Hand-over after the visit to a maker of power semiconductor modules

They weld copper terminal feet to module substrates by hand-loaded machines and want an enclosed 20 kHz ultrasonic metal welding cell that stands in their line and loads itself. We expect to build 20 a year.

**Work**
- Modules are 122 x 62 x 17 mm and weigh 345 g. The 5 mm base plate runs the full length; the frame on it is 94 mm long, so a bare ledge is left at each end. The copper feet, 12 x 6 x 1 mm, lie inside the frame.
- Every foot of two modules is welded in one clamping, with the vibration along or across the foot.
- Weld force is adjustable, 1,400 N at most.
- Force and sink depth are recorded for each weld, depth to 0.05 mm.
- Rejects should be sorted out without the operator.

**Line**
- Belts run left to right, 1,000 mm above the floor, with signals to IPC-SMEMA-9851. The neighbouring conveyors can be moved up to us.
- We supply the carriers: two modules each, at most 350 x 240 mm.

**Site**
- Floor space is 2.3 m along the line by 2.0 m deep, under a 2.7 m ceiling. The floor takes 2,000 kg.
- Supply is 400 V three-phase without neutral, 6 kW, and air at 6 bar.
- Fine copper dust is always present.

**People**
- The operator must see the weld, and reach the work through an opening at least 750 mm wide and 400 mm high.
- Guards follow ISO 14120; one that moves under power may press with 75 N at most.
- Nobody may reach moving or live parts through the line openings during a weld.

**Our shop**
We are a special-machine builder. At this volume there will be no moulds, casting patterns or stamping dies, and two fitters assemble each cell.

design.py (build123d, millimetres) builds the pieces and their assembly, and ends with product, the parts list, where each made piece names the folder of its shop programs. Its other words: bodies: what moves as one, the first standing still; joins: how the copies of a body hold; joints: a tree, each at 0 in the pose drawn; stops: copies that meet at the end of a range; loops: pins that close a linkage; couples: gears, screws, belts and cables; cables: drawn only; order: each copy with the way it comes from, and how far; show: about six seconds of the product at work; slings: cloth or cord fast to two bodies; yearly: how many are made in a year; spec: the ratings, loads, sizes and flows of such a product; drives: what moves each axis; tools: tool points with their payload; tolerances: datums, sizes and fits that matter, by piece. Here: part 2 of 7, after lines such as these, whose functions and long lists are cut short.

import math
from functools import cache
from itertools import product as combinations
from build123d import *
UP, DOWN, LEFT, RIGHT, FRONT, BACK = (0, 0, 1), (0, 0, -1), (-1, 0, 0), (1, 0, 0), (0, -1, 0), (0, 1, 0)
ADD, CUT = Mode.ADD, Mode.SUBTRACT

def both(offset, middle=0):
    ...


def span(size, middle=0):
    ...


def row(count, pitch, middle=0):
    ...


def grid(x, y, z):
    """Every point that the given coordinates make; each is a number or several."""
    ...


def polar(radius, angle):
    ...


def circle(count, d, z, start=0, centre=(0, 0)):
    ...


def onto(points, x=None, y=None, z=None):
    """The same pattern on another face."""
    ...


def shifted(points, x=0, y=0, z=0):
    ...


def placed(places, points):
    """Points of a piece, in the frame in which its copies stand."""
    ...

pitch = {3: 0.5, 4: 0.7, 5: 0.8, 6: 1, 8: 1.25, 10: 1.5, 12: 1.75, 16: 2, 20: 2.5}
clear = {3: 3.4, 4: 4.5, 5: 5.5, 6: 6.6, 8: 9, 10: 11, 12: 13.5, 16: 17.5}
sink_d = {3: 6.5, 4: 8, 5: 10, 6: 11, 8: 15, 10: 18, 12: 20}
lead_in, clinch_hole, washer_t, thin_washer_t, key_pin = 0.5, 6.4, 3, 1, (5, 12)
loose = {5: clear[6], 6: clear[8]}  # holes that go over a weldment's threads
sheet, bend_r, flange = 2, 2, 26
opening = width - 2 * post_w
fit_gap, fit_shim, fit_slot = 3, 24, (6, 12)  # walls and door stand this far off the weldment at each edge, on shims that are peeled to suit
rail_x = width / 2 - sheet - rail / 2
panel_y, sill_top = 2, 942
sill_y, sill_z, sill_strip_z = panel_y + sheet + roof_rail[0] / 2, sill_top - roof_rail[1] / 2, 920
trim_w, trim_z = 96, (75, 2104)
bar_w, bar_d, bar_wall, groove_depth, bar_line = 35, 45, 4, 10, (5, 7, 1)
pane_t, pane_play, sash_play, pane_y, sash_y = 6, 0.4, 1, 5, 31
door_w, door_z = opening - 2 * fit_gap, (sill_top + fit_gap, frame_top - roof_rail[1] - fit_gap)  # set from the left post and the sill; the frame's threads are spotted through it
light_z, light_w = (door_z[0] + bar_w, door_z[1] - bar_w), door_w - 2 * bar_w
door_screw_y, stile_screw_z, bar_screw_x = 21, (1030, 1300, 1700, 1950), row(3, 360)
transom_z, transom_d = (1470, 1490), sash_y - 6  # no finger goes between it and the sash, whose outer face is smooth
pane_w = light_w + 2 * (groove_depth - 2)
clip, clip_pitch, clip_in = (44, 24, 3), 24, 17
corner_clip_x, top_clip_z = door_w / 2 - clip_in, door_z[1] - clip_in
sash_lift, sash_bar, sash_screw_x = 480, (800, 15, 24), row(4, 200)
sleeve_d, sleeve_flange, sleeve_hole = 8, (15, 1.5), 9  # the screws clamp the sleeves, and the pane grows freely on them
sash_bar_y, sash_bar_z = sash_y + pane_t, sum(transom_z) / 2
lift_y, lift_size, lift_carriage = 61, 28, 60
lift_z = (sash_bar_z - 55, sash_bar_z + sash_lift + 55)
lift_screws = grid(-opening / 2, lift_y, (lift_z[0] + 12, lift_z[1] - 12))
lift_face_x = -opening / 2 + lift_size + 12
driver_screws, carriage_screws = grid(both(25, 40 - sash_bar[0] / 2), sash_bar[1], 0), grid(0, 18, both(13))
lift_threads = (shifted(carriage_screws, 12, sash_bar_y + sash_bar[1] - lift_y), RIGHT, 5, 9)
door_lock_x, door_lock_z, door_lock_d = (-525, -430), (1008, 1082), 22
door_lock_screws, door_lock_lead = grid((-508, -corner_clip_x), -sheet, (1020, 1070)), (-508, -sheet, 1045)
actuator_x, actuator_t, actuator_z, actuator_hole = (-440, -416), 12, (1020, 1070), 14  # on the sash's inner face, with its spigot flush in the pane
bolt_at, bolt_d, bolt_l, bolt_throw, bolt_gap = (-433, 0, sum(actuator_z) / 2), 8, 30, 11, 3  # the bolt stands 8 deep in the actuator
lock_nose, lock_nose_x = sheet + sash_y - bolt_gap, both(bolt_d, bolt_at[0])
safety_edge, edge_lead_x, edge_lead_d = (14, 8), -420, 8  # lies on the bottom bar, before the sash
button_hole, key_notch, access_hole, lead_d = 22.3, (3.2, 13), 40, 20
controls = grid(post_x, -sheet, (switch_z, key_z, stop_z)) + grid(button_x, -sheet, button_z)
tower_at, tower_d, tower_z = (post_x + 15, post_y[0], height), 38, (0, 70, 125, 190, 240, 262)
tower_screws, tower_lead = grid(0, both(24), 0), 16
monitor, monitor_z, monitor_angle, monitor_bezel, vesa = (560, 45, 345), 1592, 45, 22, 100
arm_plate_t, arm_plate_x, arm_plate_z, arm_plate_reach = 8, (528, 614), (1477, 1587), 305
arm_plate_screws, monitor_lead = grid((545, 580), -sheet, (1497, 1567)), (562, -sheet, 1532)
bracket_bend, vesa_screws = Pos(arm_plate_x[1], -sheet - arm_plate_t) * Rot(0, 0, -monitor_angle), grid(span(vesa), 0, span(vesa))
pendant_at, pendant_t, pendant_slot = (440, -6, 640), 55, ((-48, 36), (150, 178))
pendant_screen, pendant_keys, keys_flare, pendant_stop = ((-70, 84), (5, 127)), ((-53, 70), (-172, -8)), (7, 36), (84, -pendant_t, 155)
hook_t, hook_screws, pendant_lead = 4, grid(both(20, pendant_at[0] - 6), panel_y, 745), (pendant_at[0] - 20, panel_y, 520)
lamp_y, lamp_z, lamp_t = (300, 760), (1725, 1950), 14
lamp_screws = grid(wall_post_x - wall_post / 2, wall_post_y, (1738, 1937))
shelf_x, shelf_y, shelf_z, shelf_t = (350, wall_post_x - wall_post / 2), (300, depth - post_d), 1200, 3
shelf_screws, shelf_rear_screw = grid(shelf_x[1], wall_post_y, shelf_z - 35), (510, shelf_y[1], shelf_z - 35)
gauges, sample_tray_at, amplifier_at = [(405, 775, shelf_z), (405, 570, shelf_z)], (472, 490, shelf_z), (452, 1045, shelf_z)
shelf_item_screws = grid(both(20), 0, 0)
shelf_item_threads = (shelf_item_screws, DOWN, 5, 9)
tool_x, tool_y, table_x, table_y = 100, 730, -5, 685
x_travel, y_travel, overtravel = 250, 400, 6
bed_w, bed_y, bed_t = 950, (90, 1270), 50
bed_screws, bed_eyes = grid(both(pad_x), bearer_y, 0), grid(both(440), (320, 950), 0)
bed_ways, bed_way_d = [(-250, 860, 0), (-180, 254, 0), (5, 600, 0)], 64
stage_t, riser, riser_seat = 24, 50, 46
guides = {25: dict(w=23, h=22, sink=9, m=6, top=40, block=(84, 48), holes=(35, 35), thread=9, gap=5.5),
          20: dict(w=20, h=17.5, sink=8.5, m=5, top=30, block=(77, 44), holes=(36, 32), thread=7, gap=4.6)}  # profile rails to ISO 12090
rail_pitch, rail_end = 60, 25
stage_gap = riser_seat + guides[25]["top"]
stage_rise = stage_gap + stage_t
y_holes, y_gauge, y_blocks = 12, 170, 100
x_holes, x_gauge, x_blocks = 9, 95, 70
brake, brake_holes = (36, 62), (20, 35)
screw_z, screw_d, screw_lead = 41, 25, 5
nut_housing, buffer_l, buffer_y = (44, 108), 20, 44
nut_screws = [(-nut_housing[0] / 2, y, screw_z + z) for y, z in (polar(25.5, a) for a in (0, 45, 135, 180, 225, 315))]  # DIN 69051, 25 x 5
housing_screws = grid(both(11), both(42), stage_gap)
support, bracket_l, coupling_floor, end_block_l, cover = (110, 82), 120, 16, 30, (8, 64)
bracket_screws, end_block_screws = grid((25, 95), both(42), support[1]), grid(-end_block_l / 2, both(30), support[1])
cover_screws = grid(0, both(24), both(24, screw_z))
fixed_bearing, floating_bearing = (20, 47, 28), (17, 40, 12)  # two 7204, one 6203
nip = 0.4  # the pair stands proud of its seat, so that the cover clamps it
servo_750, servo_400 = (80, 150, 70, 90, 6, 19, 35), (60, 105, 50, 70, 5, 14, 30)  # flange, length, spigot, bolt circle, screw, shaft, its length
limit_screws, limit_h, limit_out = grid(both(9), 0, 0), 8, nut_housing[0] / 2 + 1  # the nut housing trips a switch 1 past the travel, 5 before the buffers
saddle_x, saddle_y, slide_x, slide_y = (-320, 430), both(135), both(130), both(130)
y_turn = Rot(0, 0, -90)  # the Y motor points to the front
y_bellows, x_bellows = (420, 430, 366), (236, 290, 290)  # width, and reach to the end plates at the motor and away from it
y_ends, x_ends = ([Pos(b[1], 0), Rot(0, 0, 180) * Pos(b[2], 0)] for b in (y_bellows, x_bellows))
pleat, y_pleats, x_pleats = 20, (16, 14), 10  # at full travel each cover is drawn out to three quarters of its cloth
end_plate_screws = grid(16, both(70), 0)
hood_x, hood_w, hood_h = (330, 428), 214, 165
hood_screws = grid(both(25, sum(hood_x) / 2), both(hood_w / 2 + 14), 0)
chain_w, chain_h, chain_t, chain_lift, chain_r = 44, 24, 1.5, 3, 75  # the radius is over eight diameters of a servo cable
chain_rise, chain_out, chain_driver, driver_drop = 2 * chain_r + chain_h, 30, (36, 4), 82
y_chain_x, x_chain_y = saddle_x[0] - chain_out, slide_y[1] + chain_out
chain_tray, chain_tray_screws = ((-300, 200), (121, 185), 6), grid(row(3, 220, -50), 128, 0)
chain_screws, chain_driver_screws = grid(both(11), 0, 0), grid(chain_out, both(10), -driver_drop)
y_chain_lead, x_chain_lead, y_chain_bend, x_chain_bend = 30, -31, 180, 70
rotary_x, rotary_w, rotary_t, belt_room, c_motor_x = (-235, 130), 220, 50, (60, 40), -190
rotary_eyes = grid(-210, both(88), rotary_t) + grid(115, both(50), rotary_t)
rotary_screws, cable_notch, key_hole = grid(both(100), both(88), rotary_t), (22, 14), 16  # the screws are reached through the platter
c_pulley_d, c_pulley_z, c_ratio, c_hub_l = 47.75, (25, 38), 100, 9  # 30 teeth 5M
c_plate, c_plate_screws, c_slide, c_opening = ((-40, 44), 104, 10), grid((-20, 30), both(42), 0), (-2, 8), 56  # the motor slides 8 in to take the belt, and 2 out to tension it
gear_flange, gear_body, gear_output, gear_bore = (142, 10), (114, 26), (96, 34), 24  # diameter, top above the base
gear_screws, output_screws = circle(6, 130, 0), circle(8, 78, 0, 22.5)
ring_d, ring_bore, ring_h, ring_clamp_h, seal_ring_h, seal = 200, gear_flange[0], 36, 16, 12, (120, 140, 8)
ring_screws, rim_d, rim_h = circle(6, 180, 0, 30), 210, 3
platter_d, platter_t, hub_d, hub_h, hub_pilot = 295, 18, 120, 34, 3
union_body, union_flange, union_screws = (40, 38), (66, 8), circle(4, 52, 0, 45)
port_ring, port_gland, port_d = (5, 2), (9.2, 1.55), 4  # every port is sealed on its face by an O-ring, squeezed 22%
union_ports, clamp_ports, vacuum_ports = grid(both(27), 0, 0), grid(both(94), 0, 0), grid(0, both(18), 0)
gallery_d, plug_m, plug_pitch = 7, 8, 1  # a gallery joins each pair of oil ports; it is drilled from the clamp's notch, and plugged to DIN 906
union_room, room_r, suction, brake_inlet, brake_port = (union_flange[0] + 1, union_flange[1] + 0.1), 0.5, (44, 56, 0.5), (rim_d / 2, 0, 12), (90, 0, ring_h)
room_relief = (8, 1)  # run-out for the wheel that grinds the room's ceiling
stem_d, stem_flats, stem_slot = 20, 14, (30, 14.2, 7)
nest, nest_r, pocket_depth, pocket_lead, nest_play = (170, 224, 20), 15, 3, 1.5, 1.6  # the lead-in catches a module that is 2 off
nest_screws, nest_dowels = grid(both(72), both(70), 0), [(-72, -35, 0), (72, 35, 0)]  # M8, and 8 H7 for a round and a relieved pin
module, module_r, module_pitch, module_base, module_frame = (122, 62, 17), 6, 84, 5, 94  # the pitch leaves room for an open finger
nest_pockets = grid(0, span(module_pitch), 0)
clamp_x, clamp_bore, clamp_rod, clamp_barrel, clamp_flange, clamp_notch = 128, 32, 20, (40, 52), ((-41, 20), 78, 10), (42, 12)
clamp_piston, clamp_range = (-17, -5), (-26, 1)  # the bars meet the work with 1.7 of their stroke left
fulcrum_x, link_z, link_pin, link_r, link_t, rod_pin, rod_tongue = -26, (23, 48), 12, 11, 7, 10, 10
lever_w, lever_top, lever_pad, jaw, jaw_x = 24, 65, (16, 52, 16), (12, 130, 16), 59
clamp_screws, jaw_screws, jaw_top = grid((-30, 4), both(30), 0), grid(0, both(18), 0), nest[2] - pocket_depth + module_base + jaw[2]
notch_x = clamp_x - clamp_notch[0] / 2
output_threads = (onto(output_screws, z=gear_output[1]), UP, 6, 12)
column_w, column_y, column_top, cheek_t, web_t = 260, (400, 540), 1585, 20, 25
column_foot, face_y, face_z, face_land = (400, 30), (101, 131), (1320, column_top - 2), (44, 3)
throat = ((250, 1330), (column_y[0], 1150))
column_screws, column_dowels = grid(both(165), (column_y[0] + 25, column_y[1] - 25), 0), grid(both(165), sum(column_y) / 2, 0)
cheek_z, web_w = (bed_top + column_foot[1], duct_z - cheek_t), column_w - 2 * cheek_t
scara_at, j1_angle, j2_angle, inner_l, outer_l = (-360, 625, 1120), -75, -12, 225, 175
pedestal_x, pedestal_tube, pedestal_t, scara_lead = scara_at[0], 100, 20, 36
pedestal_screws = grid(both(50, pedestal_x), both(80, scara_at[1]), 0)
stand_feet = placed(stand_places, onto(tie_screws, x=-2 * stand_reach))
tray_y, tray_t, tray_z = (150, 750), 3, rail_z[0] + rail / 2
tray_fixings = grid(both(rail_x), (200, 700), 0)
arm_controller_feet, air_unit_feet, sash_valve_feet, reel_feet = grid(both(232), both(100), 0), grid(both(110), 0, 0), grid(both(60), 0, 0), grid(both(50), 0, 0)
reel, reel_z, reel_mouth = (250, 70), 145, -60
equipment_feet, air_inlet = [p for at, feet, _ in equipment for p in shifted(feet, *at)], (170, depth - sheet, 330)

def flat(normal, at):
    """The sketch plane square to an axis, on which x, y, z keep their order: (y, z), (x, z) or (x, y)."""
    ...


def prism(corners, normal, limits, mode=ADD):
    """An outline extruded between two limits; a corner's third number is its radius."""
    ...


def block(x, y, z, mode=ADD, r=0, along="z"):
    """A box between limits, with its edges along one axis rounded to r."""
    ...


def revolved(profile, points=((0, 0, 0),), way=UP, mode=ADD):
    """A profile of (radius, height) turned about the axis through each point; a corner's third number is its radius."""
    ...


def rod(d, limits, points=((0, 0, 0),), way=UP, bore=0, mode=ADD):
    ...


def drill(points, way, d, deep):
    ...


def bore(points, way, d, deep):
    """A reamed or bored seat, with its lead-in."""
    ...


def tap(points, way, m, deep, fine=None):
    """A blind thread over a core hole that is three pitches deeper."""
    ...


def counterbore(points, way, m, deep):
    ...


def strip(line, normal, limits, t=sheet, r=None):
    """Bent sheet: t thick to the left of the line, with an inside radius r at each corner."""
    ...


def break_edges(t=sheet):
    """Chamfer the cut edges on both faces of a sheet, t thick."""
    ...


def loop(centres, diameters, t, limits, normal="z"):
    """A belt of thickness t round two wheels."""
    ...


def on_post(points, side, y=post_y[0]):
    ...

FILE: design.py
def make_left_trim():
    with BuildPart() as part:
        block(span(trim_w), (-sheet, 0), trim_z, r=2, along="y")
        break_edges()
        drill(onto(on_post(door_lock_screws[:2], -1), y=0), BACK, clear[6], sheet)
        drill(onto(on_post([door_lock_lead], -1), y=0), BACK, lead_d, sheet)
    return part.part


def make_right_trim():
    with BuildPart() as part:
        block(span(trim_w), (-sheet, 0), trim_z, r=2, along="y")
        break_edges()
        drill(onto(on_post(controls, 1), y=0), BACK, button_hole, sheet)
        for x, _, z in on_post(controls, 1):
            block(span(key_notch[0], x), (-sheet, 0), (z, z + key_notch[1]), CUT)
        drill(onto(on_post(arm_plate_screws, 1), y=0), BACK, clear[8], sheet)
        drill(onto(on_post([monitor_lead], 1), y=0), BACK, lead_d, sheet)
    return part.part


def make_sill_strip():
    with BuildPart() as part:
        block(span(opening - 2), (0, panel_y + sheet), (sill_strip_z, sill_top))
    return part.part


def make_equipment_tray():
    with BuildPart() as part:
        strip([(tray_y[0], 30), (tray_y[0], 0), (tray_y[1], 0), (tray_y[1], 30)], "x", both(rail_x + 25), tray_t)
        drill(onto(tray_fixings, z=tray_t), UP, loose[5], tray_t)
        drill(equipment_feet, DOWN, clinch_hole, tray_t)
    return part.part


def make_arm_controller():
    with BuildPart() as part:
        block(span(440), span(260), (0, 135), r=4)
        block(span(490), span(230), (0, 3))
        for x in row(12, 18, -80):
            block(span(8, x), (-130, -127), (30, 105), CUT)
        block((110, 190), (-142, -130), (40, 95), r=6, along="y")
        drill(onto(arm_controller_feet, z=3), UP, clear[5], 3)
    return part.part


def make_air_unit():
    with BuildPart() as part:
        block(span(240), span(70), (0, 4))
        block(span(180), (20, 35), (4, 200))
        for x in row(3, 60):
            block(span(56, x), (-30, 20), (130, 185), r=6)
            revolved([(0, 35), (12, 35), (21, 55), (21, 130), (0, 130)], [(x, -5, 0)])
        rod(36, (185, 225), [(0, -5, 0)])
        rod(42, (30, 46), [(0, 0, 158)], FRONT)
        drill(onto(air_unit_feet, z=4), UP, clear[5], 4)
    return part.part


def make_sash_valve():
    with BuildPart() as part:
        block(span(140), span(60), (0, 4))
        block(span(90), span(60), (4, 74), r=4)
        rod(24, (74, 104), grid(both(28), 0, 0))
        drill(onto(sash_valve_feet, z=4), UP, clear[5], 4)
    return part.part


def make_reel():
    """The pendant's lead runs out of the mouth, and a spring draws it back."""
    d, wide = reel
    with BuildPart() as part:
        block(span(120), span(100), (0, 4), r=6)
        block(span(wide - 20), span(80), (4, reel_z))
        rod(d, span(wide), [(0, 0, reel_z)], RIGHT)
        block(span(30), (reel_mouth, 0), span(14, pendant_lead[2] - tray_z - tray_t), r=5, along="y")
        drill(onto(reel_feet, z=4), UP, clear[5], 4)
    return part.part


# ======== Door
def door_bar(length, screws):
    """Extruded bar along z: x = 0 lies on the frame, two grooves take the panes."""
    left, right, deep = bar_line
    corners = [(0, 0, 1), (left, 0), (left, deep), (right, deep), (right, 0), (bar_w, 0, 1)]
    for y, play in ((pane_y, pane_play), (sash_y, sash_play)):
        a, b, floor = y - play, y + pane_t + play, bar_w - groove_depth
        corners += [(bar_w, a), (floor, a), (floor, b), (bar_w, b)]
    prism(corners + [(bar_w, bar_d, 1), (0, bar_d, 1)], "z", span(length))
    floor, rib = bar_w - groove_depth - 3, (pane_y + pane_t + 3.5, sash_y - 3.5)
    prism([(bar_wall, bar_wall), (floor, bar_wall), (floor, rib[0]), (bar_w - 3, rib[0]), (bar_w - 3, rib[1]), (floor, rib[1]), (floor, bar_d - bar_wall), (bar_wall, bar_d - bar_wall)], "z", span(length), CUT)
    drill(grid(bar_w, door_screw_y, screws), RIGHT, 11, 3)
    drill(grid(bar_wall, door_screw_y, screws), RIGHT, loose[5], bar_wall)


def stile_holes(hand, heights=stile_screw_z):
    return tuple(hand * (z - sum(light_z) / 2) for z in heights)


def stile(hand):
    door_bar(light_z[1] - light_z[0], stile_holes(hand))
    drill(grid(clip_in, 0, stile_holes(hand, (sash_bar_z, top_clip_z - clip_pitch))), FRONT, 4, bar_wall)


def make_left_stile():
    with BuildPart() as part:
        stile(1)
        drill(onto(shifted(door_lock_screws[2:], door_w / 2, 0, -sum(light_z) / 2), y=0), FRONT, 5, bar_wall)
    return part.part


def make_right_stile():
    with BuildPart() as part:
        stile(-1)
    return part.part


def make_bottom_bar():
    with BuildPart() as part:
        door_bar(door_w, bar_screw_x)
        drill([(bar_w, door_screw_y, -edge_lead_x)], RIGHT, edge_lead_d, bar_w)
    return part.part


def make_safety_edge():
    wide, high = safety_edge
    with BuildPart() as part:
        prism([(-wide / 2, 0), (wide / 2, 0), (wide / 2, high, 6), (-wide / 2, high, 6)], "x", span(light_w - 2))
    return part.part


def make_top_bar():
    with BuildPart() as part:
        door_bar(door_w, bar_screw_x)
        drill(grid(clip_in, 0, span(clip_pitch) + both(corner_clip_x)), FRONT, 4, bar_wall)
    return part.part


def make_transom():
    with BuildPart() as part:
        block(span(light_w), (0, transom_d), span(transom_z[1] - transom_z[0]))
        tap(grid(span(clip_pitch) + both(corner_clip_x - clip_pitch), 0, 0), FRONT, 4, 9)
    return part.part


@cache
def make_door_clip():
    with BuildPart() as part:
        block(span(clip[0]), (-clip[2], 0), span(clip[1]), r=3, along="y")
        drill(grid(span(clip_pitch), 0, 0), BACK, clear[4], clip[2])
    return part.part


def make_upper_pane():
    with BuildPart() as part:
        block(span(pane_w), (0, pane_t), (0, light_z[1] + groove_depth - 2 - transom_z[1]))
    return part.part


def make_sash_pane():
    with BuildPart() as part:
        block(span(pane_w), (0, pane_t), (light_z[0] - groove_depth + 2 - sash_bar_z, 20))
        drill(grid(sash_screw_x, 0, 0), FRONT, sleeve_hole, pane_t)
        drill(shifted([bolt_at], z=-sash_bar_z), FRONT, actuator_hole, pane_t)
    return part.part


def make_sash_bar():
    with BuildPart() as part:
        block(span(sash_bar[0]), (0, sash_bar[1]), span(sash_bar[2]))
        drill(grid(sash_screw_x, 0, 0) + [(side * x, 0, 0) for x, _, _ in driver_screws for side in (-1, 1)], FRONT, 5, sash_bar[1])
    return part.part


@cache
def make_sash_driver():
    """Angle from the cylinder's carriage (x = 0) to the back of the sash bar (y = 0)."""
    with BuildPart() as part:
        strip([(0, 26), (0, 0), (driver_screws[1][0] + 14 - lift_face_x, 0)], "z", span(44), 3)
        for x, _, z in shifted(driver_screws, -lift_face_x):
            block(span(fit_slot[1], x), (0, 3), span(fit_slot[0], z), CUT, 2.9, "y")
        drill(carriage_screws, LEFT, clear[5], 3)
    return part.part


@cache
def make_lift_cylinder():
    with BuildPart() as part:
        block((0, lift_size), span(lift_size), lift_z, r=2)
        for z in ((lift_z[0], sash_bar_z - lift_carriage / 2), (sash_bar_z + sash_lift + lift_carriage / 2, lift_z[1])):
            block((lift_size, lift_size + 8), span(lift_size - 4), z)
        counterbore(onto(lift_screws, x=lift_size + 8, y=0), RIGHT, 5, lift_size + 8)
    return part.part


@cache
def make_lift_carriage():
    with BuildPart() as part:
        block((0.05, 12), (-10, 14), span(lift_carriage))
        drill(*lift_threads)
    return part.part


def make_door_lock():
    with BuildPart() as part:
        block(door_lock_x, (-door_lock_d, 0), door_lock_z, r=4, along="y")
        block(span(2, -opening / 2), (-door_lock_d, 2 - door_lock_d), door_lock_z, CUT)
        block((-door_w / 2, lock_nose_x[0]), (0, sheet), door_lock_z)
        block(lock_nose_x, (-4, lock_nose), actuator_z, r=6, along="y")
        drill(onto([bolt_at], y=lock_nose), BACK, bolt_d + 0.1, bolt_l)
        counterbore(onto(door_lock_screws, y=-door_lock_d), FRONT, 5, door_lock_d + sheet)
    return part.part


def make_lock_bolt():
    tip = lock_nose + bolt_throw
    with BuildPart() as part:
        revolved([(0, tip - bolt_l), (bolt_d / 2, tip - bolt_l), (bolt_d / 2, tip - 1.5), (bolt_d / 2 - 1.5, tip), (0, tip)], [bolt_at], BACK)
    return part.part


def make_lock_actuator():
    """The pane's outer face at y = 0."""
    with BuildPart() as part:
        block(actuator_x, (pane_t, pane_t + actuator_t), actuator_z, r=6, along="y")
        rod(actuator_hole - 0.2, (0, pane_t), [bolt_at], BACK)
        bore([bolt_at], FRONT, bolt_d + 2, bolt_throw)
    return part.part


# ======== Controls. Panel devices are drawn along z, with the panel's face at z = 0.
def key_lug(long):
    """Lies in the panel's notch."""
    block(span(key_notch[0] - 0.2), (10, key_notch[1] - 0.2), (0.2 - long, 0))


def panel_stem(grip=sheet + 1):
    rod(22, (-18, 0))
    block(span(14), span(16), (-48, -18))
    key_lug(grip)


@cache
def make_push_button():
    with BuildPart() as part:
        panel_stem()
        revolved([(0, 0), (15, 0), (15, 9), (13, 11), (11.5, 11), (11.5, 13), (0, 14)])
    return part.part


@cache
def make_mushroom_button():
    with BuildPart() as part:
        panel_stem()
        revolved([(0, 0), (15, 0), (15, 10), (10, 10), (10, 18), (20, 18), (20, 25), (15, 30), (0, 32)])
    return part.part


def make_key_switch():
    with BuildPart() as part:
        panel_stem()
        revolved([(0, 0), (15, 0), (15, 10), (11, 18), (0, 18)])
    return part.part


def make_key():
    with BuildPart() as part:
        block(span(2.5), span(24), (0, 24), r=6, along="x")
    return part.part


def make_mode_switch():
    with BuildPart() as part:
        panel_stem(sheet)
        block(span(68), span(68), (0, 10), r=5)
    return part.part


def make_switch_handle():
    with BuildPart() as part:
        rod(48, (0, 8))
        block(span(50), span(12), (8, 28), r=4)
    return part.part


@cache
def make_legend_plate():
    with BuildPart() as part:
        block(span(30), (-15, 36), (0, 1), r=3)
        drill([(0, 0, 1)], UP, button_hole, 1)
        block(span(key_notch[0]), (0, key_notch[1]), (0, 1), CUT)
    return part.part


def make_tower_base():
    with BuildPart() as part:
        revolved([(6, 0), (32, 0), (32, 6), (tower_d / 2 + 1, 8), (tower_d / 2, tower_z[1]), (0, tower_z[1]), (0, 40), (6, 40)])
        rod(9, (5, 12), tower_screws, mode=CUT)
        drill(onto(tower_screws, z=5), UP, clear[4], 5)
    return part.part


def make_tower_tier(tier):
    with BuildPart() as part:
        rod(tower_d, (0, tower_z[tier + 1] - tower_z[tier]))
        chamfer(part.edges().sort_by(Axis.Z)[-1], 1 if tier < 4 else 5)
    return part.part


def make_monitor_bracket():
    far = Vector(*polar(arm_plate_reach + 70, -monitor_angle))
    bend = (arm_plate_x[1], -sheet - arm_plate_t)
    with BuildPart() as part:
        strip([(arm_plate_x[0], bend[1]), bend, (bend[0] + far.X, bend[1] + far.Y)], "z", (arm_plate_z[0], monitor_z + 70), arm_plate_t, 12)
        step = [(-200, arm_plate_z[1]), (120, arm_plate_z[1], 20), (arm_plate_reach - 70, monitor_z + 70), (arm_plate_reach - 70, monitor_z + 80), (-200, monitor_z + 80)]
        with BuildPart(mode=Mode.PRIVATE) as offcut:
            prism(step, "y", (-200, 50))
        add(bracket_bend * offcut.part, mode=CUT)
        break_edges(arm_plate_t)
        drill(onto(arm_plate_screws, y=-sheet), BACK, clear[6], arm_plate_t)
        drill([monitor_lead], BACK, lead_d, arm_plate_t)
        drill(placed(bracket_bend * Pos(arm_plate_reach, 0, monitor_z), vesa_screws), (*polar(1, -90 - monitor_angle), 0), clear[4], arm_plate_t)  # VESA 100
    return part.part


def make_monitor():
    """Its back at y = 0."""
    w, t, h = monitor
    with BuildPart() as part:
        block(span(w), (-t, -18), span(h), r=5, along="y")
        block(span(w - 80), (-18, 0), span(h - 60), r=12, along="y")
        block(span(w - 2 * monitor_bezel), (-t, 3 - t), span(h - 2 * monitor_bezel), CUT)
        drill(vesa_screws, BACK, 4, 12)
    return part.part


def make_screen():
    with BuildPart() as part:
        block(span(monitor[0] - 2 * monitor_bezel), (1 - monitor[1], 3 - monitor[1]), span(monitor[2] - 2 * monitor_bezel))
    return part.part


def keypad_outline():
    (left, right), (low, high) = pendant_keys
    return [(left, low, 3), (right, low, 3), (right, high - keys_flare[1]), (right + keys_flare[0], high, 3), (left - keys_flare[0], high, 3), (left, high - keys_flare[1])]


def make_pendant():
    with BuildPart() as part:
        prism([(-108, 195, 30), (-108, -25), (-84, -45), (-72, -182, 14), (78, -182, 14), (88, -28, 12), (116, -10, 12), (114, 195, 36)], "y", (-pendant_t, 0))
        fillet(part.faces().sort_by(Axis.Y)[0].edges(), 7)
        prism([(-104, -20), (-114, -40, 10), (-114, -150, 20), (-72, -208, 8), (-52, -178), (-60, -20)], "y", (-38, -10))
        block(pendant_slot[0], (-pendant_t, 0), pendant_slot[1], CUT, 12, "y")
        block(pendant_screen[0], (-pendant_t, 2 - pendant_t), pendant_screen[1], CUT, 3, "y")
        prism(keypad_outline(), "y", (-pendant_t, 2 - pendant_t), CUT)
    return part.part


def make_pendant_screen():
    with BuildPart() as part:
        block(pendant_screen[0], (0.5 - pendant_t, 2 - pendant_t), pendant_screen[1], r=3, along="y")
    return part.part


def make_pendant_keypad():
    with BuildPart() as part:
        prism(keypad_outline(), "y", (1 - pendant_t, 2 - pendant_t))
        with Locations(*grid(row(7, 16.5, sum(pendant_keys[0]) / 2), -pendant_t, row(10, 15.5, sum(pendant_keys[1]) / 2))):
            Box(13, 2, 12)
    return part.part


def make_pendant_stop():
    with BuildPart() as part:
        revolved([(0, 0), (11, 0), (11, 8), (17, 8), (17, 16), (12, 21), (0, 22)], [pendant_stop], FRONT)
    return part.part


def make_pendant_strap():
    with BuildPart() as part:
        prism([(-109, -45, 6), (-109, -145, 10), (-86, -168, 4), (-80, -140, 10), (-90, -48, 6)], "y", (-44, -38))
    return part.part


def make_pendant_hook():
    """Its back on the front panel at y = 0; the pendant's handle lies on z = 0."""
    reach = pendant_at[1] - panel_y - pendant_t - 4
    with BuildPart() as part:
        strip([(0, -95), (0, 0), (reach, 0), (reach, 16)], "x", span(58), hook_t)
        drill(onto(shifted(hook_screws, 6 - pendant_at[0], 0, -pendant_at[2] - pendant_slot[1][1]), y=0), BACK, clear[5], hook_t)
    return part.part


def make_lamp():
    with BuildPart() as part:
        block((-lamp_t, 0), lamp_y, lamp_z, r=8, along="x")
        counterbore(onto(lamp_screws, x=-lamp_t), LEFT, 5, lamp_t)
    return part.part


# ======== Calibration shelf; its top at z = 0
def make_shelf():
    with BuildPart() as part:
        strip([(shelf_x[1], -55), (shelf_x[1], 0), (shelf_x[0], 0)], "y", (shelf_y[0], shelf_y[1] - 8), shelf_t)
        strip([(shelf_y[1], -55), (shelf_y[1], 0), (shelf_y[0] + 20, 0)], "x", (shelf_x[0], shelf_x[1] - 8), shelf_t)
        drill(shifted(shelf_screws, z=-shelf_z), RIGHT, loose[5], shelf_t)
        drill(shifted([shelf_rear_screw], z=-shelf_z), BACK, loose[5], shelf_t)
        for x, y, _ in (*gauges, sample_tray_at, amplifier_at):
            drill(shifted(shelf_item_screws, x, y), UP, clear[5], shelf_t)
    return part.part


@cache
def make_gauge():
    with BuildPart() as part:
        revolved([(0, 0), (36, 0), (36, 12), (33, 15), (12, 15), (10, 20), (0, 20)])
        drill(*shelf_item_threads)
    return part.part


def make_sample_tray():
    with BuildPart() as part:
        block(span(140), span(70), (0, 15), r=5)
        block(span(120), span(50), (12, 15), CUT, 6)
        drill(*shelf_item_threads)
    return part.part


def make_amplifier():
    with BuildPart() as part:
        block(span(170), span(110), (0, 75), r=6)
        block(span(150), (-55, -53), (12, 63), CUT, 3, "y")
        drill(*shelf_item_threads)
    return part.part


# ======== Linear stages. An axis is drawn along x about mid-travel, its motor toward +x, on a floor at z = 0.
def face_of(travel):
    """Where the screw's supports begin: the buffers on them meet the nut housing at the end of the overtravel."""
    return travel / 2 + overtravel + nut_housing[0] / 2 + buffer_l


def rail_length(holes):
    return rail_pitch * (holes - 1) + 2 * rail_end


def rail_screws(holes, gauge):
    return grid(row(holes, rail_pitch), both(gauge), 0)


def riser_dowels(holes, gauge=0):
    return grid(both(rail_pitch * (holes - 2) / 2), both(gauge) if gauge else 0, 0)


def block_places(blocks, gauge):
    return grid(both(blocks), both(gauge), 0)


def carriage_holes(blocks, gauge):
    patterns = [(p, guides[25]["holes"]) for p in block_places(blocks, gauge)] + [(p, brake_holes) for p in grid(0, both(gauge), 0)]
    return [hole for (x, y, _), (a, b) in patterns for hole in grid(span(a, x), span(b, y), 0)]


def support_screws(travel):
    return shifted(bracket_screws, face_of(travel)) + shifted(end_block_screws, -face_of(travel))


def limit_places(travel):
    return grid(both(travel / 2 + limit_out), 0, 0)


def axis_floor(place, travel, holes, gauge, t):
    """The threads and dowel holes that an axis needs in the plate below it."""
    def on_floor(points):
        return placed(place, onto(points, z=0))

    tap(on_floor(rail_screws(holes, gauge)), UP, 6, 13)
    bore(on_floor(riser_dowels(holes, gauge)), UP, 8, 14)
    if t > stage_t:
        tap(on_floor(support_screws(travel)), UP, 8, 20)
    else:
        drill(on_floor(support_screws(travel)), UP, 8, t)
    tap(on_floor([p for x, y, _ in limit_places(travel) for p in shifted(limit_screws, x, y)]), UP, 4, 10)


def axis_carriage(place, blocks, gauge):
    counterbore(placed(place, onto(carriage_holes(blocks, gauge), z=stage_t)), UP, 6, stage_t)
    counterbore(placed(place, onto(housing_screws, z=stage_t)), UP, 8, stage_t)


def make_bed():
    with BuildPart() as part:
        block(span(bed_w), bed_y, (-bed_t, 0), r=20)
        counterbore(bed_screws, UP, 12, bed_t)
        drill(bed_eyes, UP, 10, bed_t)  # threads for lifting eyes
        drill(bed_ways + [(pedestal_x, scara_at[1], 0)], UP, bed_way_d, bed_t)
        axis_floor(Pos(tool_x, tool_y) * y_turn, y_travel, y_holes, y_gauge, bed_t)
        tap(placed([Pos(tool_x, tool_y) * y_turn * p for p in y_ends], end_plate_screws), UP, 6, 13)
        tap(shifted(column_screws, tool_x, tool_y), UP, 16, 30)
        bore(shifted(column_dowels, tool_x, tool_y), UP, 10, 22)
        tap(pedestal_screws, UP, 12, 20)
        tap(stand_feet, UP, 8, 20)
        tap(shifted(chain_screws, tool_x + y_chain_x, tool_y), UP, 6, 13)
    return part.part


def make_saddle():
    with BuildPart() as part:
        block(saddle_x, saddle_y, (0, stage_t), r=10)
        axis_carriage(y_turn, y_blocks, y_gauge)
        axis_floor(Pos(0, 0, stage_t), x_travel, x_holes, x_gauge, stage_t)
        drill(placed([Pos(0, 0, stage_t) * p for p in x_ends], end_plate_screws) + onto(hood_screws, z=stage_t), UP, 6, stage_t)
        tap(onto(chain_tray_screws, z=stage_t), UP, 5, 13)
        tap([(saddle_x[0], y_chain_lead + y, chain_lift + chain_rise + z - stage_gap) for _, y, z in chain_driver_screws], LEFT, 5, 11)
    return part.part


def make_cross_slide():
    with BuildPart() as part:
        block(slide_x, slide_y, (0, stage_t), r=10)
        axis_carriage(Pos(), x_blocks, x_gauge)
        drill(onto(rotary_screws, z=stage_t), UP, 8, stage_t)
        tap([(x_chain_lead + y, slide_y[1], chain_tray[2] + chain_lift + chain_rise + z - stage_gap) for _, y, z in chain_driver_screws], BACK, 5, 11)
        block(span(stem_slot[0]), span(stem_slot[1]), (stage_t - stem_slot[2], stage_t), CUT, 5)  # keeps the rotary union's stem from turning
    return part.part


def riser_bar(holes):
    length, edge = rail_length(holes), guides[25]["w"] / 2
    block(span(length), span(riser), (0, riser))
    block(span(length), (-riser / 2, edge), (riser_seat, riser), CUT)
    drill(grid(row(holes, rail_pitch), 0, riser_seat), UP, clear[6], riser_seat)
    bore(onto(riser_dowels(holes), z=riser_seat), UP, 8, riser_seat)


def make_y_riser():
    with BuildPart() as part:
        riser_bar(y_holes)
    return part.part


def make_x_riser():
    with BuildPart() as part:
        riser_bar(x_holes)
    return part.part


def rail_section(size, play=0):
    g = guides[size]
    w, h = g["w"] / 2 + play, g["h"]
    half = [(w, 0), (w, 0.3 * h), (w - 3, 0.45 * h + play), (w - 3, 0.6 * h - play), (w, 0.75 * h - play), (w, h - 2), (w - 2, h + play)]
    return half + [(-y, z) for y, z in half[::-1]]


@cache
def make_guide_rail(size, holes, length):
    g = guides[size]
    with BuildPart() as part:
        prism(rail_section(size), "x", span(length))
        drill(grid(row(holes, rail_pitch), 0, g["h"]), UP, sink_d[g["m"]], g["sink"])
        drill(grid(row(holes, rail_pitch), 0, g["h"]), UP, g["m"] + 1, g["h"])
    return part.part


def runner_threads(size, holes):
    return grid(span(holes[0]), span(holes[1]), guides[size]["top"]), UP, guides[size]["m"], guides[size]["thread"]


@cache
def make_runner(size, body, holes):
    """A guide block or a rail clamp."""
    g = guides[size]
    with BuildPart() as part:
        block(span(body[0]), span(body[1]), (g["gap"], g["top"]), r=1.5, along="x")
        prism(rail_section(size, 0.03), "x", span(body[0]), CUT)
        drill(*runner_threads(size, holes))
    return part.part


def servo_screws(servo):
    return circle(4, servo[3], 0, 45)


def on_bracket(points):
    """From the motor's flange to the bracket's back."""
    return [(bracket_l, y, screw_z + x) for x, y, _ in points]


@cache
def make_motor_bracket():
    axis = [(0, 0, screw_z)]
    with BuildPart() as part:
        block((0, bracket_l), span(support[0]), (0, support[1]), r=4)
        block((36, 104), span(52), (coupling_floor, support[1]), CUT, 12)
        bore(axis, LEFT, fixed_bearing[1], fixed_bearing[2] - nip)
        drill(axis, LEFT, 40, 40)
        bore(onto(axis, x=bracket_l), RIGHT, servo_750[2], 4)
        drill(onto(axis, x=bracket_l), RIGHT, 44, 20)
        counterbore(bracket_screws, UP, 8, support[1])
        tap(cover_screws, LEFT, 5, 12)
        tap(grid(0, both(buffer_y), screw_z), LEFT, 6, 10)
        tap(on_bracket(servo_screws(servo_750)), RIGHT, 6, 14)
    return part.part


@cache
def make_bearing_cover():
    with BuildPart() as part:
        block((-cover[0], 0), span(cover[1]), span(cover[1], screw_z), r=6, along="x")
        drill([(0, 0, screw_z)], RIGHT, 40, cover[0])
        drill(cover_screws, RIGHT, clear[5], cover[0])
    return part.part


@cache
def make_end_block():
    with BuildPart() as part:
        block((-end_block_l, 0), span(support[0]), (0, support[1]), r=4, along="x")
        bore([(0, 0, screw_z)], RIGHT, floating_bearing[1], floating_bearing[2] + 3)
        drill([(0, 0, screw_z)], RIGHT, 34, end_block_l)
        counterbore(end_block_screws, UP, 8, support[1])
        tap(grid(0, both(buffer_y), screw_z), RIGHT, 6, 10)
    return part.part


@cache
def make_nut_housing():
    with BuildPart() as part:
        block(span(nut_housing[0]), span(nut_housing[1]), (limit_h + 2, stage_gap), r=4, along="x")
        bore([(-nut_housing[0] / 2, 0, screw_z)], LEFT, 40, nut_housing[0])
        tap(nut_screws, LEFT, 6, 12)
        tap(housing_screws, UP, 8, 17)
    return part.part


def make_ball_screw(travel):
    """25 x 5, with its ends machined for the bearings, the lock nut and the coupling."""
    face = face_of(travel)
    steps = [(floating_bearing[0], -face - floating_bearing[2] - 3, -face - 1), (screw_d, -face - 1, face - nip), (fixed_bearing[0], face - nip, face + 42), (15, face + 42, face + 66)]
    with BuildPart() as part:
        revolved([(0, steps[0][1])] + [(d / 2, x) for d, a, b in steps for x in (a, b)] + [(0, steps[-1][2])], [(0, 0, screw_z)], RIGHT)
    return part.part


@cache
def make_ball_nut():
    start = -nut_housing[0] / 2
    with BuildPart() as part:
        rod(62, (start - 10, start), [(0, 0, screw_z)], RIGHT)
        block((start - 10, start), span(62), span(48, screw_z), Mode.INTERSECT)
        rod(39.98, (start, start + 41), [(0, 0, screw_z)], RIGHT)
        drill([(start + 41, 0, screw_z)], RIGHT, screw_d + 0.06, 51)
        drill(nut_screws, RIGHT, clear[6], 10)
    return part.part


@cache
def make_lock_nut():
    with BuildPart() as part:
        revolved([(fixed_bearing[0] / 2, 0), (13.5, 0), (16, 1.5), (16, 11), (fixed_bearing[0] / 2, 11)])
        for x, y, _ in circle(4, 32, 0):
            block(span(4, x), span(4, y), (0, 11), CUT)
    return part.part


@cache
def make_coupling():
    folds = [(r, 19 + 2 * k + z) for k in range(9) for r, z in ((16, 0), (19.5, 1))]
    with BuildPart() as part:
        revolved([(7.5, 0), (20, 0), (20, 18), *folds, (16, 37), (20, 38), (20, 56), (9.5, 56), (9.5, 38), (14, 38), (14, 20), (7.5, 20)])
    return part.part


@cache
def make_buffer():
    with BuildPart() as part:
        revolved([(0, -8), (3, -8), (3, 0), (8, 0), (8, buffer_l - 3), (6, buffer_l), (0, buffer_l)])
    return part.part


@cache
def make_limit_switch():
    with BuildPart() as part:
        block(span(30), span(14), (0, limit_h), r=2)
        counterbore(onto(limit_screws, z=limit_h), UP, 4, limit_h)
    return part.part

@cache
def make_servo(servo):
    """Flange on z = 0, shaft toward -z; the plug for power and encoder is on +y."""
    size, length, spigot, _, m, shaft, _ = servo
    with BuildPart() as part:
        block(span(size), span(size), (0, length - 28), r=5)
        drill(onto(servo_screws(servo), z=length), UP, 2.4 * m + 8, length - 8)
        block(span(size), span(size), (0, 8), r=5)
        rod(size - 6, (length - 28, length))
        rod(spigot - 0.02, (-3, 0))
        block(span(22), (size / 2 - 10, size / 2 + 12), span(24, length - 42), r=3, along="y")
        drill(servo_screws(servo), DOWN, clear[m], 8)
        drill([(0, 0, -3)], DOWN, shaft + 0.1, 15)
        rod(0.55 * size, (12, length - 36), mode=CUT)
    return part.part


@cache
def make_servo_rotor(servo):
    size, length, _, _, _, shaft, reach = servo
    with BuildPart() as part:
        rod(shaft, (-reach, 12.2))
        rod(0.55 * size - 1, (12.2, length - 36.2))
    return part.part


def end_plate(wide, high):
    """Angle that takes the end of a bellows: its face at x = 0, its foot toward +x."""
    strip([(0, high), (0, 0), (flange + 4, 0)], "y", span(wide), 3)
    drill(onto(end_plate_screws, z=3), UP, clear[6], 3)
    block((-1, flange + 5), span(support[0] + 6), (-6, support[1] + 4), CUT, 4, "x")


@cache
def make_y_end_plate():
    with BuildPart() as part:
        end_plate(y_bellows[0], stage_rise - 2)
    return part.part


@cache
def make_x_end_plate():
    with BuildPart() as part:
        end_plate(x_bellows[0], stage_rise - 2)
    return part.part


def make_bellows(wide, length, pleats):
    """A folded cover along x, with a flap for hook-and-loop tape at each end."""
    top, step = stage_rise - 3, (length - 3) / pleats / 2
    folds = [(1.5 + step * k, top - pleat * (k % 2)) for k in range(2 * pleats + 1)]
    with BuildPart() as part:
        prism(folds + [(x, z - 1.5) for x, z in folds[::-1]], "y", span(wide))
        for x in ((0, 1.5), (length - 1.5, length)):
            block(x, span(wide), (top - 18, top))
    return part.part


def make_hood():
    with BuildPart() as part:
        half = hood_w / 2
        strip([(half + flange, sheet), (half, sheet), (half, hood_h), (-half, hood_h), (-half, sheet), (-half - flange, sheet)], "x", hood_x)
        drill(onto(hood_screws, z=sheet), UP, clear[6], sheet)
        drill(onto(shifted(shelf_item_screws, sum(hood_x) / 2), z=hood_h), UP, clear[5], sheet)
    return part.part


def make_intensifier():
    """Hangs under the hood, with the vacuum ejectors on its side."""
    with BuildPart() as part:
        block(span(70), (-80, 20), (-70, 0), r=8, along="y")
        rod(36, (20, 60), [(0, 0, -35)], BACK)
        block(span(50), (60, 84), (-58, -12), r=3)
        drill(shelf_item_screws, UP, 5, 9)
    return part.part


@cache
def make_chain_bracket():
    """The chain's first link snaps in under two barbs."""
    half, top = chain_w / 2, chain_lift + chain_h
    wall = [(half, chain_lift), (half, top), (half - 0.5, top), (half + 0.5, top + 2), (half + 1.5, top + 2), (half + 1.5, 0)]
    with BuildPart() as part:
        prism(wall + [(-x, z) for x, z in wall[::-1]], "y", (12, 36))
        block(span(chain_w + 3), span(24), (0, chain_lift))
        drill(onto(chain_screws, z=chain_lift), UP, clear[6], chain_lift)
    return part.part


def make_chain_tray():
    with BuildPart() as part:
        block(*chain_tray[:2], (0, chain_tray[2]), r=5)
        drill(onto(chain_tray_screws, z=chain_tray[2]), UP, clear[5], chain_tray[2])
        drill(placed(Pos(0, x_chain_y, chain_tray[2]) * y_turn, chain_screws), UP, 6, chain_tray[2])
    return part.part


@cache
def make_chain_driver():
    """Angle from the top of a chain's moving end (z = 0) down to the edge of the stage that pulls it."""
    wide, t = chain_driver
    with BuildPart() as part:
        strip([(-chain_w / 2, 0), (chain_out - t, 0), (chain_out - t, -driver_drop - 9)], "y", span(wide), t)
        drill(chain_screws, DOWN, 6, t)
        drill(chain_driver_screws, RIGHT, clear[5], t)
    return part.part


def make_drag_chain(reach, end, rise=chain_rise):
    """Lower run from the bracket at the origin, a bend about y = reach, upper run back to the moving end at y = end."""
    with BuildPart() as part:
        for wide, inset, mode in ((chain_w, 0, ADD), (chain_w - 2 * chain_t, chain_t, CUT)):
            outer, inner, high = rise / 2 - inset, rise / 2 - chain_h + inset, chain_h - inset
            prism([(12, inset), (reach + outer, inset, outer - 0.1), (reach + outer, rise - inset, outer - 0.1), (end - 12, rise - inset),
                   (end - 12, rise - high), (reach + inner, rise - high, inner - 0.1), (reach + inner, high, inner - 0.1), (12, high)], "x", span(wide), mode)
        for start, z in ((24, (chain_h - chain_t, chain_h)), (end, (rise - chain_h, rise - chain_h + chain_t))):
            block(span(chain_w - 2 * chain_t), (start - 12, start + 12), z, CUT)
            for y in range(int(start) + 22, int(reach) - 8, 20):
                block(span(chain_w - 2 * chain_t), (y, y + 8), z, CUT)
                block(span(chain_w), (y + 3, y + 5), (-1, chain_h - 6) if z[0] < chain_h else (rise - chain_h + 6, rise + 1), CUT)
        drill(shifted(chain_screws, 0, end, rise), UP, clear[6], chain_t)
    return part.part


# ======== Rotary axis, about its own axis; z from the cross slide's top
def motor_opening():
    with BuildSketch(Plane.XY.offset(rotary_t)) as plan, Locations((c_motor_x + sum(c_slide) / 2, 0)):
        SlotCenterToCenter(c_slide[1] - c_slide[0], c_opening)
    return plan.sketch


def make_rotary_base():
    with BuildPart() as part:
        block(rotary_x, span(rotary_w), (0, rotary_t), r=15)
        with BuildSketch():
            with Locations((c_motor_x / 2, 0)):
                SlotCenterToCenter(-c_motor_x, belt_room[0])
        extrude(amount=belt_room[1], mode=CUT)
        block(span(cable_notch[0]), (0, rotary_w / 2), (0, cable_notch[1]), CUT)
        bore([(0, 0, rotary_t)], UP, 50, rotary_t - belt_room[1])
        extrude(motor_opening(), -rotary_t, mode=CUT)
        counterbore(rotary_screws, UP, 8, rotary_t)
        drill(rotary_eyes, UP, 8, rotary_t)  # threads for lifting eyes
        tap(onto(gear_screws + ring_screws, z=rotary_t), UP, 6, 15)
        tap(shifted(c_plate_screws, c_motor_x, 0, rotary_t), UP, 6, 15)
    return part.part


def plate_slots():
    with BuildSketch() as plan, Locations(*shifted(c_plate_screws, -sum(c_slide) / 2)):
        SlotCenterToCenter(c_slide[1] - c_slide[0], clear[6])
    return plan.sketch


def make_motor_plate():
    long, wide, t = c_plate
    with BuildPart() as part:
        block(long, span(wide), (0, t), r=6)
        extrude(plate_slots(), t, mode=CUT)
        bore([(0, 0, t)], UP, servo_400[2], t)
        drill(onto(servo_screws(servo_400), z=t), UP, 5, t)
    return part.part


def make_gear_case():
    """Circular spline and the crossed roller bearing's outer ring; z from its flange's seat."""
    with BuildPart() as part:
        revolved([(16.1, -3), (24.99, -3), (24.99, 0), (gear_flange[0] / 2 - 0.03, 0), (gear_flange[0] / 2 - 0.03, gear_flange[1]), (gear_body[0] / 2, gear_flange[1]), (gear_body[0] / 2, gear_body[1]),
                  (gear_output[0] / 2 + 0.05, gear_body[1]), (gear_output[0] / 2 + 0.05, 16), (41.5, 16), (41.5, 3), (16.1, 3)])
        drill(onto(gear_screws, z=gear_flange[1]), UP, clear[6], gear_flange[1])
    return part.part


def make_gear_output():
    """Flexspline cup, bearing's inner ring and output flange."""
    with BuildPart() as part:
        revolved([(40.6, 4), (41.4, 4), (41.4, 16.05), (gear_output[0] / 2 - 0.02, 16.05), (gear_output[0] / 2 - 0.02, gear_output[1]), (gear_bore / 2, gear_output[1]), (gear_bore / 2, 20), (40.6, 20)])
        drill(*output_threads)
    return part.part


def make_gear_input():
    """Hollow input shaft with the wave generator."""
    with BuildPart() as part:
        rod(32, (c_pulley_z[0] - c_hub_l - rotary_t, 19), bore=gear_bore)
        rod(81, (4.5, 15), bore=gear_bore)
    return part.part


def make_c_pulley(shaft, hub):
    """Flanged, with a slit clamp hub between the levels of hub."""
    (low, high), r = c_pulley_z, c_pulley_d / 2
    with BuildPart() as part:
        rod(shaft + 15, hub, bore=shaft)
        block((0, r), span(1), hub, CUT)
        drill([(shaft / 2 + 3.5, -r, sum(hub) / 2)], FRONT, 3, 2 * r)
        revolved([(shaft / 2, low), (r + 3, low), (r + 3, low + 1), (r, low + 1), (r, high - 1), (r + 3, high - 1), (r + 3, high), (shaft / 2, high)])
    return part.part


def make_c_belt():
    with BuildPart() as part:
        loop([(0, 0), (c_motor_x, 0)], (c_pulley_d, c_pulley_d), 2.5, (c_pulley_z[0] + 2, c_pulley_z[1] - 2))
    return part.part


def make_clamp_seat():
    with BuildPart() as part:
        rod(rim_d, (0, ring_h + rim_h))
        bore([(0, 0, ring_h + rim_h)], UP, ring_d, rim_h)  # centres the brake
        bore([(0, 0, 0)], DOWN, ring_bore, ring_h)  # sits on the reducer's flange
        drill(onto(ring_screws, z=ring_h), UP, clear[6], ring_h)
        tap([brake_inlet], RIGHT, 5, 7)  # the brake's air comes in below the sweep of the work clamps
        drill([brake_inlet], RIGHT, 5 - pitch[5], brake_inlet[0] - brake_port[0] + 4)
        drill([brake_port], UP, 3, brake_port[2] - brake_inlet[2])
    return part.part


def make_ring_clamp():
    with BuildPart() as part:
        rod(ring_d - 0.03, (0, ring_clamp_h), bore=hub_d + 0.2)
        drill(onto(ring_screws, z=ring_clamp_h), UP, clear[6], ring_clamp_h)
        drill(onto([brake_port], z=0), DOWN, *port_gland)
        drill(onto([brake_port], z=0), DOWN, 3, ring_clamp_h / 2)
    return part.part


def make_seal_ring():
    with BuildPart() as part:
        rod(rim_d, (-rim_h, seal_ring_h), bore=seal[1] - 8)
        bore([(0, 0, -rim_h)], DOWN, ring_d, rim_h)  # sits on the brake
        bore([(0, 0, 0)], DOWN, seal[1], seal[2])
        counterbore(onto(ring_screws, z=seal_ring_h), UP, 6, seal_ring_h)
    return part.part


def notch_outline(side):
    """Open to the platter's rim, for a work clamp's barrel."""
    wide, r = clamp_notch
    with BuildSketch(Plane.XY.offset(hub_h + platter_t)) as plan, Locations((side * (notch_x + wide * 0.75), 0)):
        RectangleRounded(1.5 * wide, wide, r)
    return plan.sketch


def make_platter():
    top = hub_h + platter_t
    with BuildPart() as part:
        revolved([(gear_bore / 2, -hub_pilot), (hub_d / 2 - 1, -hub_pilot), (hub_d / 2, 2 - hub_pilot), (hub_d / 2, hub_h), (platter_d / 2 - 1, hub_h), (platter_d / 2, hub_h + 1), (platter_d / 2, top - 1), (platter_d / 2 - 1, top), (gear_bore / 2, top)])
        bore([(0, 0, -hub_pilot)], DOWN, gear_output[0], hub_pilot)  # centres on the reducer's output flange
        bore([(0, 0, top)], UP, union_body[0], union_body[1] + 1)
        tap(onto(union_screws, z=top), UP, 4, 11)
        for side, way in ((1, RIGHT), (-1, LEFT)):
            extrude(notch_outline(side), -platter_t, mode=CUT)
            mouth = [(side * notch_x, 0, top - platter_t / 2)]
            tap(mouth, way, plug_m, plug_m + 2, plug_pitch)
            drill(mouth, way, gallery_d, notch_x - union_ports[1][0] + port_d / 2 + 0.5)
        drill(onto(union_ports + clamp_ports, z=top), UP, *port_gland)
        drill(onto(union_ports + clamp_ports, z=top), UP, port_d, platter_t / 2)
        counterbore(onto(output_screws, z=top), UP, 6, top)
        drill(onto(rotary_screws, z=top), UP, key_hole, platter_t)
        for at, d in zip(onto(nest_dowels, z=top), (8, 10)):
            bore([at], UP, d, 13)
        drill(onto(nest_screws, z=top) + [(side * (clamp_x + x), y, top) for side in (1, -1) for x, y, _ in clamp_screws], UP, 8, platter_t)
    return part.part


def make_union_housing():
    """Turns with the platter; z from the platter's top. Oil leaves under its flange, and the vacuum above it."""
    (d, long), t = union_body, union_flange[1]
    with BuildPart() as part:
        rod(d - 0.05, (-long, 0))
        rod(union_flange[0], (0, t))
        drill([(0, 0, -long)], DOWN, stem_d + 0.06, long - 3)
        rod(stem_d + 8.06, (3.97 - long, 9.03 - long), mode=CUT)
        counterbore(onto(union_screws, z=t), UP, 4, t)
        drill(union_ports, DOWN, port_d, t / 2)
        drill(onto(vacuum_ports, z=t), UP, port_gland[0], port_gland[1] - union_room[1] + t)
        drill(onto(vacuum_ports, z=t), UP, port_d, t / 2)
    return part.part


def make_union_stem():
    """Stands still in the reducer's hollow shaft, with two flats at the foot; z from the cross slide's top."""
    seat = rotary_t + gear_output[1] + hub_h + platter_t - union_body[1]
    with BuildPart() as part:
        rod(stem_d, (1 - stem_slot[2], seat + union_body[1] - 4))
        rod(stem_d + 8, (seat + 4, seat + 9))
        for side in (-1, 1):
            block(span(stem_d), sorted((side * stem_flats / 2, side * stem_d)), (-stem_slot[2], 1), CUT)
    return part.part


def module_pockets(places, size, play, top):
    for x, y, _ in places:
        block(span(size[0] + play, x), span(size[1] + play, y), (top - pocket_depth, top), CUT, module_r)
        chamfer(edges(Select.LAST).group_by(Axis.Z)[-1], pocket_lead)


def make_nest():
    with BuildPart() as part:
        block(span(nest[0]), span(nest[1]), (0, nest[2]), r=nest_r)
        module_pockets(nest_pockets, module, nest_play, nest[2])
        counterbore(onto(nest_screws, z=nest[2]), UP, 8, nest[2])
        bore(nest_dowels, DOWN, 8, nest[2])
        r, ceiling = union_room[0] / 2, union_room[1]  # the ceiling closes on the O-rings of the union's vacuum ports
        pad_r, relief_z = r - room_relief[0], ceiling + room_relief[1]
        revolved([(0, 0), (r, 0), (r, relief_z, room_r), (pad_r, relief_z, room_r), (pad_r, ceiling), (0, ceiling)], mode=CUT)
        drill(vacuum_ports, DOWN, port_d, nest[2])
        for x, y, _ in nest_pockets:
            block(span(suction[0], x), span(suction[1], y), (nest[2] - pocket_depth - suction[2], nest[2]), CUT, module_r)
    return part.part


@cache
def make_elbow():
    """Its M5 stud upward from z = 0, its barb toward -y."""
    with BuildPart() as part:
        revolved([(0, -9), (4, -9), (4, 0), (2.5, 0), (2.5, 5), (0, 5)])
        rod(3, (0, 10), [(0, 0, -5)], FRONT)
        drill([(0, 0, 5)], UP, 2, 11)
        drill([(0, -10, -5)], FRONT, 1.8, 10)
    return part.part


@cache
def make_module():
    """The work: base plate, frame and the terminal feet that are welded to the substrate."""
    with BuildPart() as part:
        block(span(module[0]), span(module[1]), (0, module_base), r=module_r)
        block(span(module_frame), span(module[1]), (module_base, module[2]), r=2)
        block(span(module_frame - 10), span(module[1] - 10), (module_base, module[2]), CUT, 2)
        with Locations(*grid(both(module_frame / 2 - 10), row(3, 15), module_base + 0.5)):
            Box(12, 6, 1)
    return part.part


@cache
def make_clamp_body():
    """Its flange on the platter, its piston on z, the nest toward -x."""
    (long, wide, t), foot = clamp_flange, [(fulcrum_x, 0, link_z[0])]
    with BuildPart() as part:
        block(long, span(wide), (0, t), r=6)
        rod(clamp_barrel[0] - 0.1, (-clamp_barrel[1], 0))
        block(both(link_r, fulcrum_x), span(lever_w), (t, link_z[0]))
        rod(2 * link_r, span(lever_w), foot, BACK)
        rod(link_pin, span(lever_w + 2 * link_t), foot, BACK)
        rod(clamp_bore, (clamp_piston[0] + clamp_range[0], clamp_piston[1] + clamp_range[1]), mode=CUT)
        drill([(0, 0, t)], UP, clamp_rod + 0.06, t - clamp_piston[1])
        drill(onto(clamp_screws, z=t), UP, clear[8], t)
        drill(shifted(clamp_ports[1:], -clamp_x), DOWN, port_d, t / 2)
    return part.part


@cache
def make_clamp_piston():
    eye, r = [(0, 0, link_z[1])], clamp_rod / 2 - 2
    with BuildPart() as part:
        rod(clamp_bore - 0.06, clamp_piston)
        rod(clamp_rod, (clamp_piston[1], link_z[1] - 14))
        block(both(r), span(rod_tongue), (link_z[1] - 14, link_z[1]))
        rod(2 * r, span(rod_tongue), eye, BACK)
        rod(rod_pin, span(lever_w - 0.2), eye, BACK)
    return part.part


@cache
def make_clamp_link():
    """Two plates on the lever's pin."""
    inner, outer = lever_w / 2 + 0.05, lever_w / 2 + link_t
    with BuildPart() as part:
        rod(link_pin, both(outer), [(fulcrum_x, 0, link_z[1])], BACK)
        for y in (-outer, inner):
            with BuildSketch(flat("y", y)) as plate, Locations((fulcrum_x, sum(link_z) / 2)):
                SlotCenterToCenter(link_z[1] - link_z[0], 2 * link_r, rotation=90)
            extrude(plate.sketch, outer - inner, dir=BACK)
        drill([(fulcrum_x, outer, link_z[0])], BACK, link_pin + 0.06, 2 * outer)
    return part.part


@cache
def make_clamp_lever():
    nose, tail, pad_top = jaw_x - clamp_x, link_z[1] - jaw_top, jaw_top + lever_pad[2]
    with BuildPart() as part:
        prism([(nose, jaw_top), (tail, jaw_top, tail - 0.5), (tail, link_z[1] + tail - 2, tail - 2), (fulcrum_x + 6, lever_top, 20), (fulcrum_x - 8, lever_top, 20), (nose, pad_top - 2)], "y", span(lever_w))
        block(span(lever_pad[0], nose), span(lever_pad[1]), (jaw_top, pad_top), r=3)
        block((-clamp_rod / 2 - 1, tail), span(rod_tongue + 0.1), (jaw_top, lever_top), CUT)
        for x, d in ((0, rod_pin), (fulcrum_x, link_pin)):
            drill([(x, lever_w / 2, link_z[1])], BACK, d + 0.06, lever_w)
        counterbore(shifted(jaw_screws, nose, 0, pad_top), UP, 6, lever_pad[2])
    return part.part


@cache
def make_clamp_jaw():
    with BuildPart() as part:
        block(span(jaw[0]), span(jaw[1]), (0, jaw[2]), r=3)
        drill(onto(jaw_screws, z=jaw[2]), UP, 6, jaw[2])
    return part.part


# ======== Column: a welded C-frame, stress relieved at 600 C; foot, top and face plate are then milled square to each other
def make_column_foot():
    with BuildPart() as part:
        block(span(column_foot[0]), column_y, (0, column_foot[1]), r=6)
        drill(onto(column_screws, z=column_foot[1]), UP, clear[16], column_foot[1])
        bore(onto(column_dowels, z=column_foot[1]), UP, 10, column_foot[1])
    return part.part


@cache
def make_cheek():
    with BuildPart() as part:
        prism([(column_y[0], cheek_z[0]), (column_y[1], cheek_z[0]), (column_y[1], cheek_z[1]), (face_y[1], cheek_z[1]), (face_y[1], throat[0][1]), (*throat[0], 60), (*throat[1], 60)], "x", span(cheek_t))
    return part.part


def make_back_web():
    with BuildPart() as part:
        block(span(web_w), (-web_t, 0), (0, cheek_z[1] - cheek_z[0]))
    return part.part
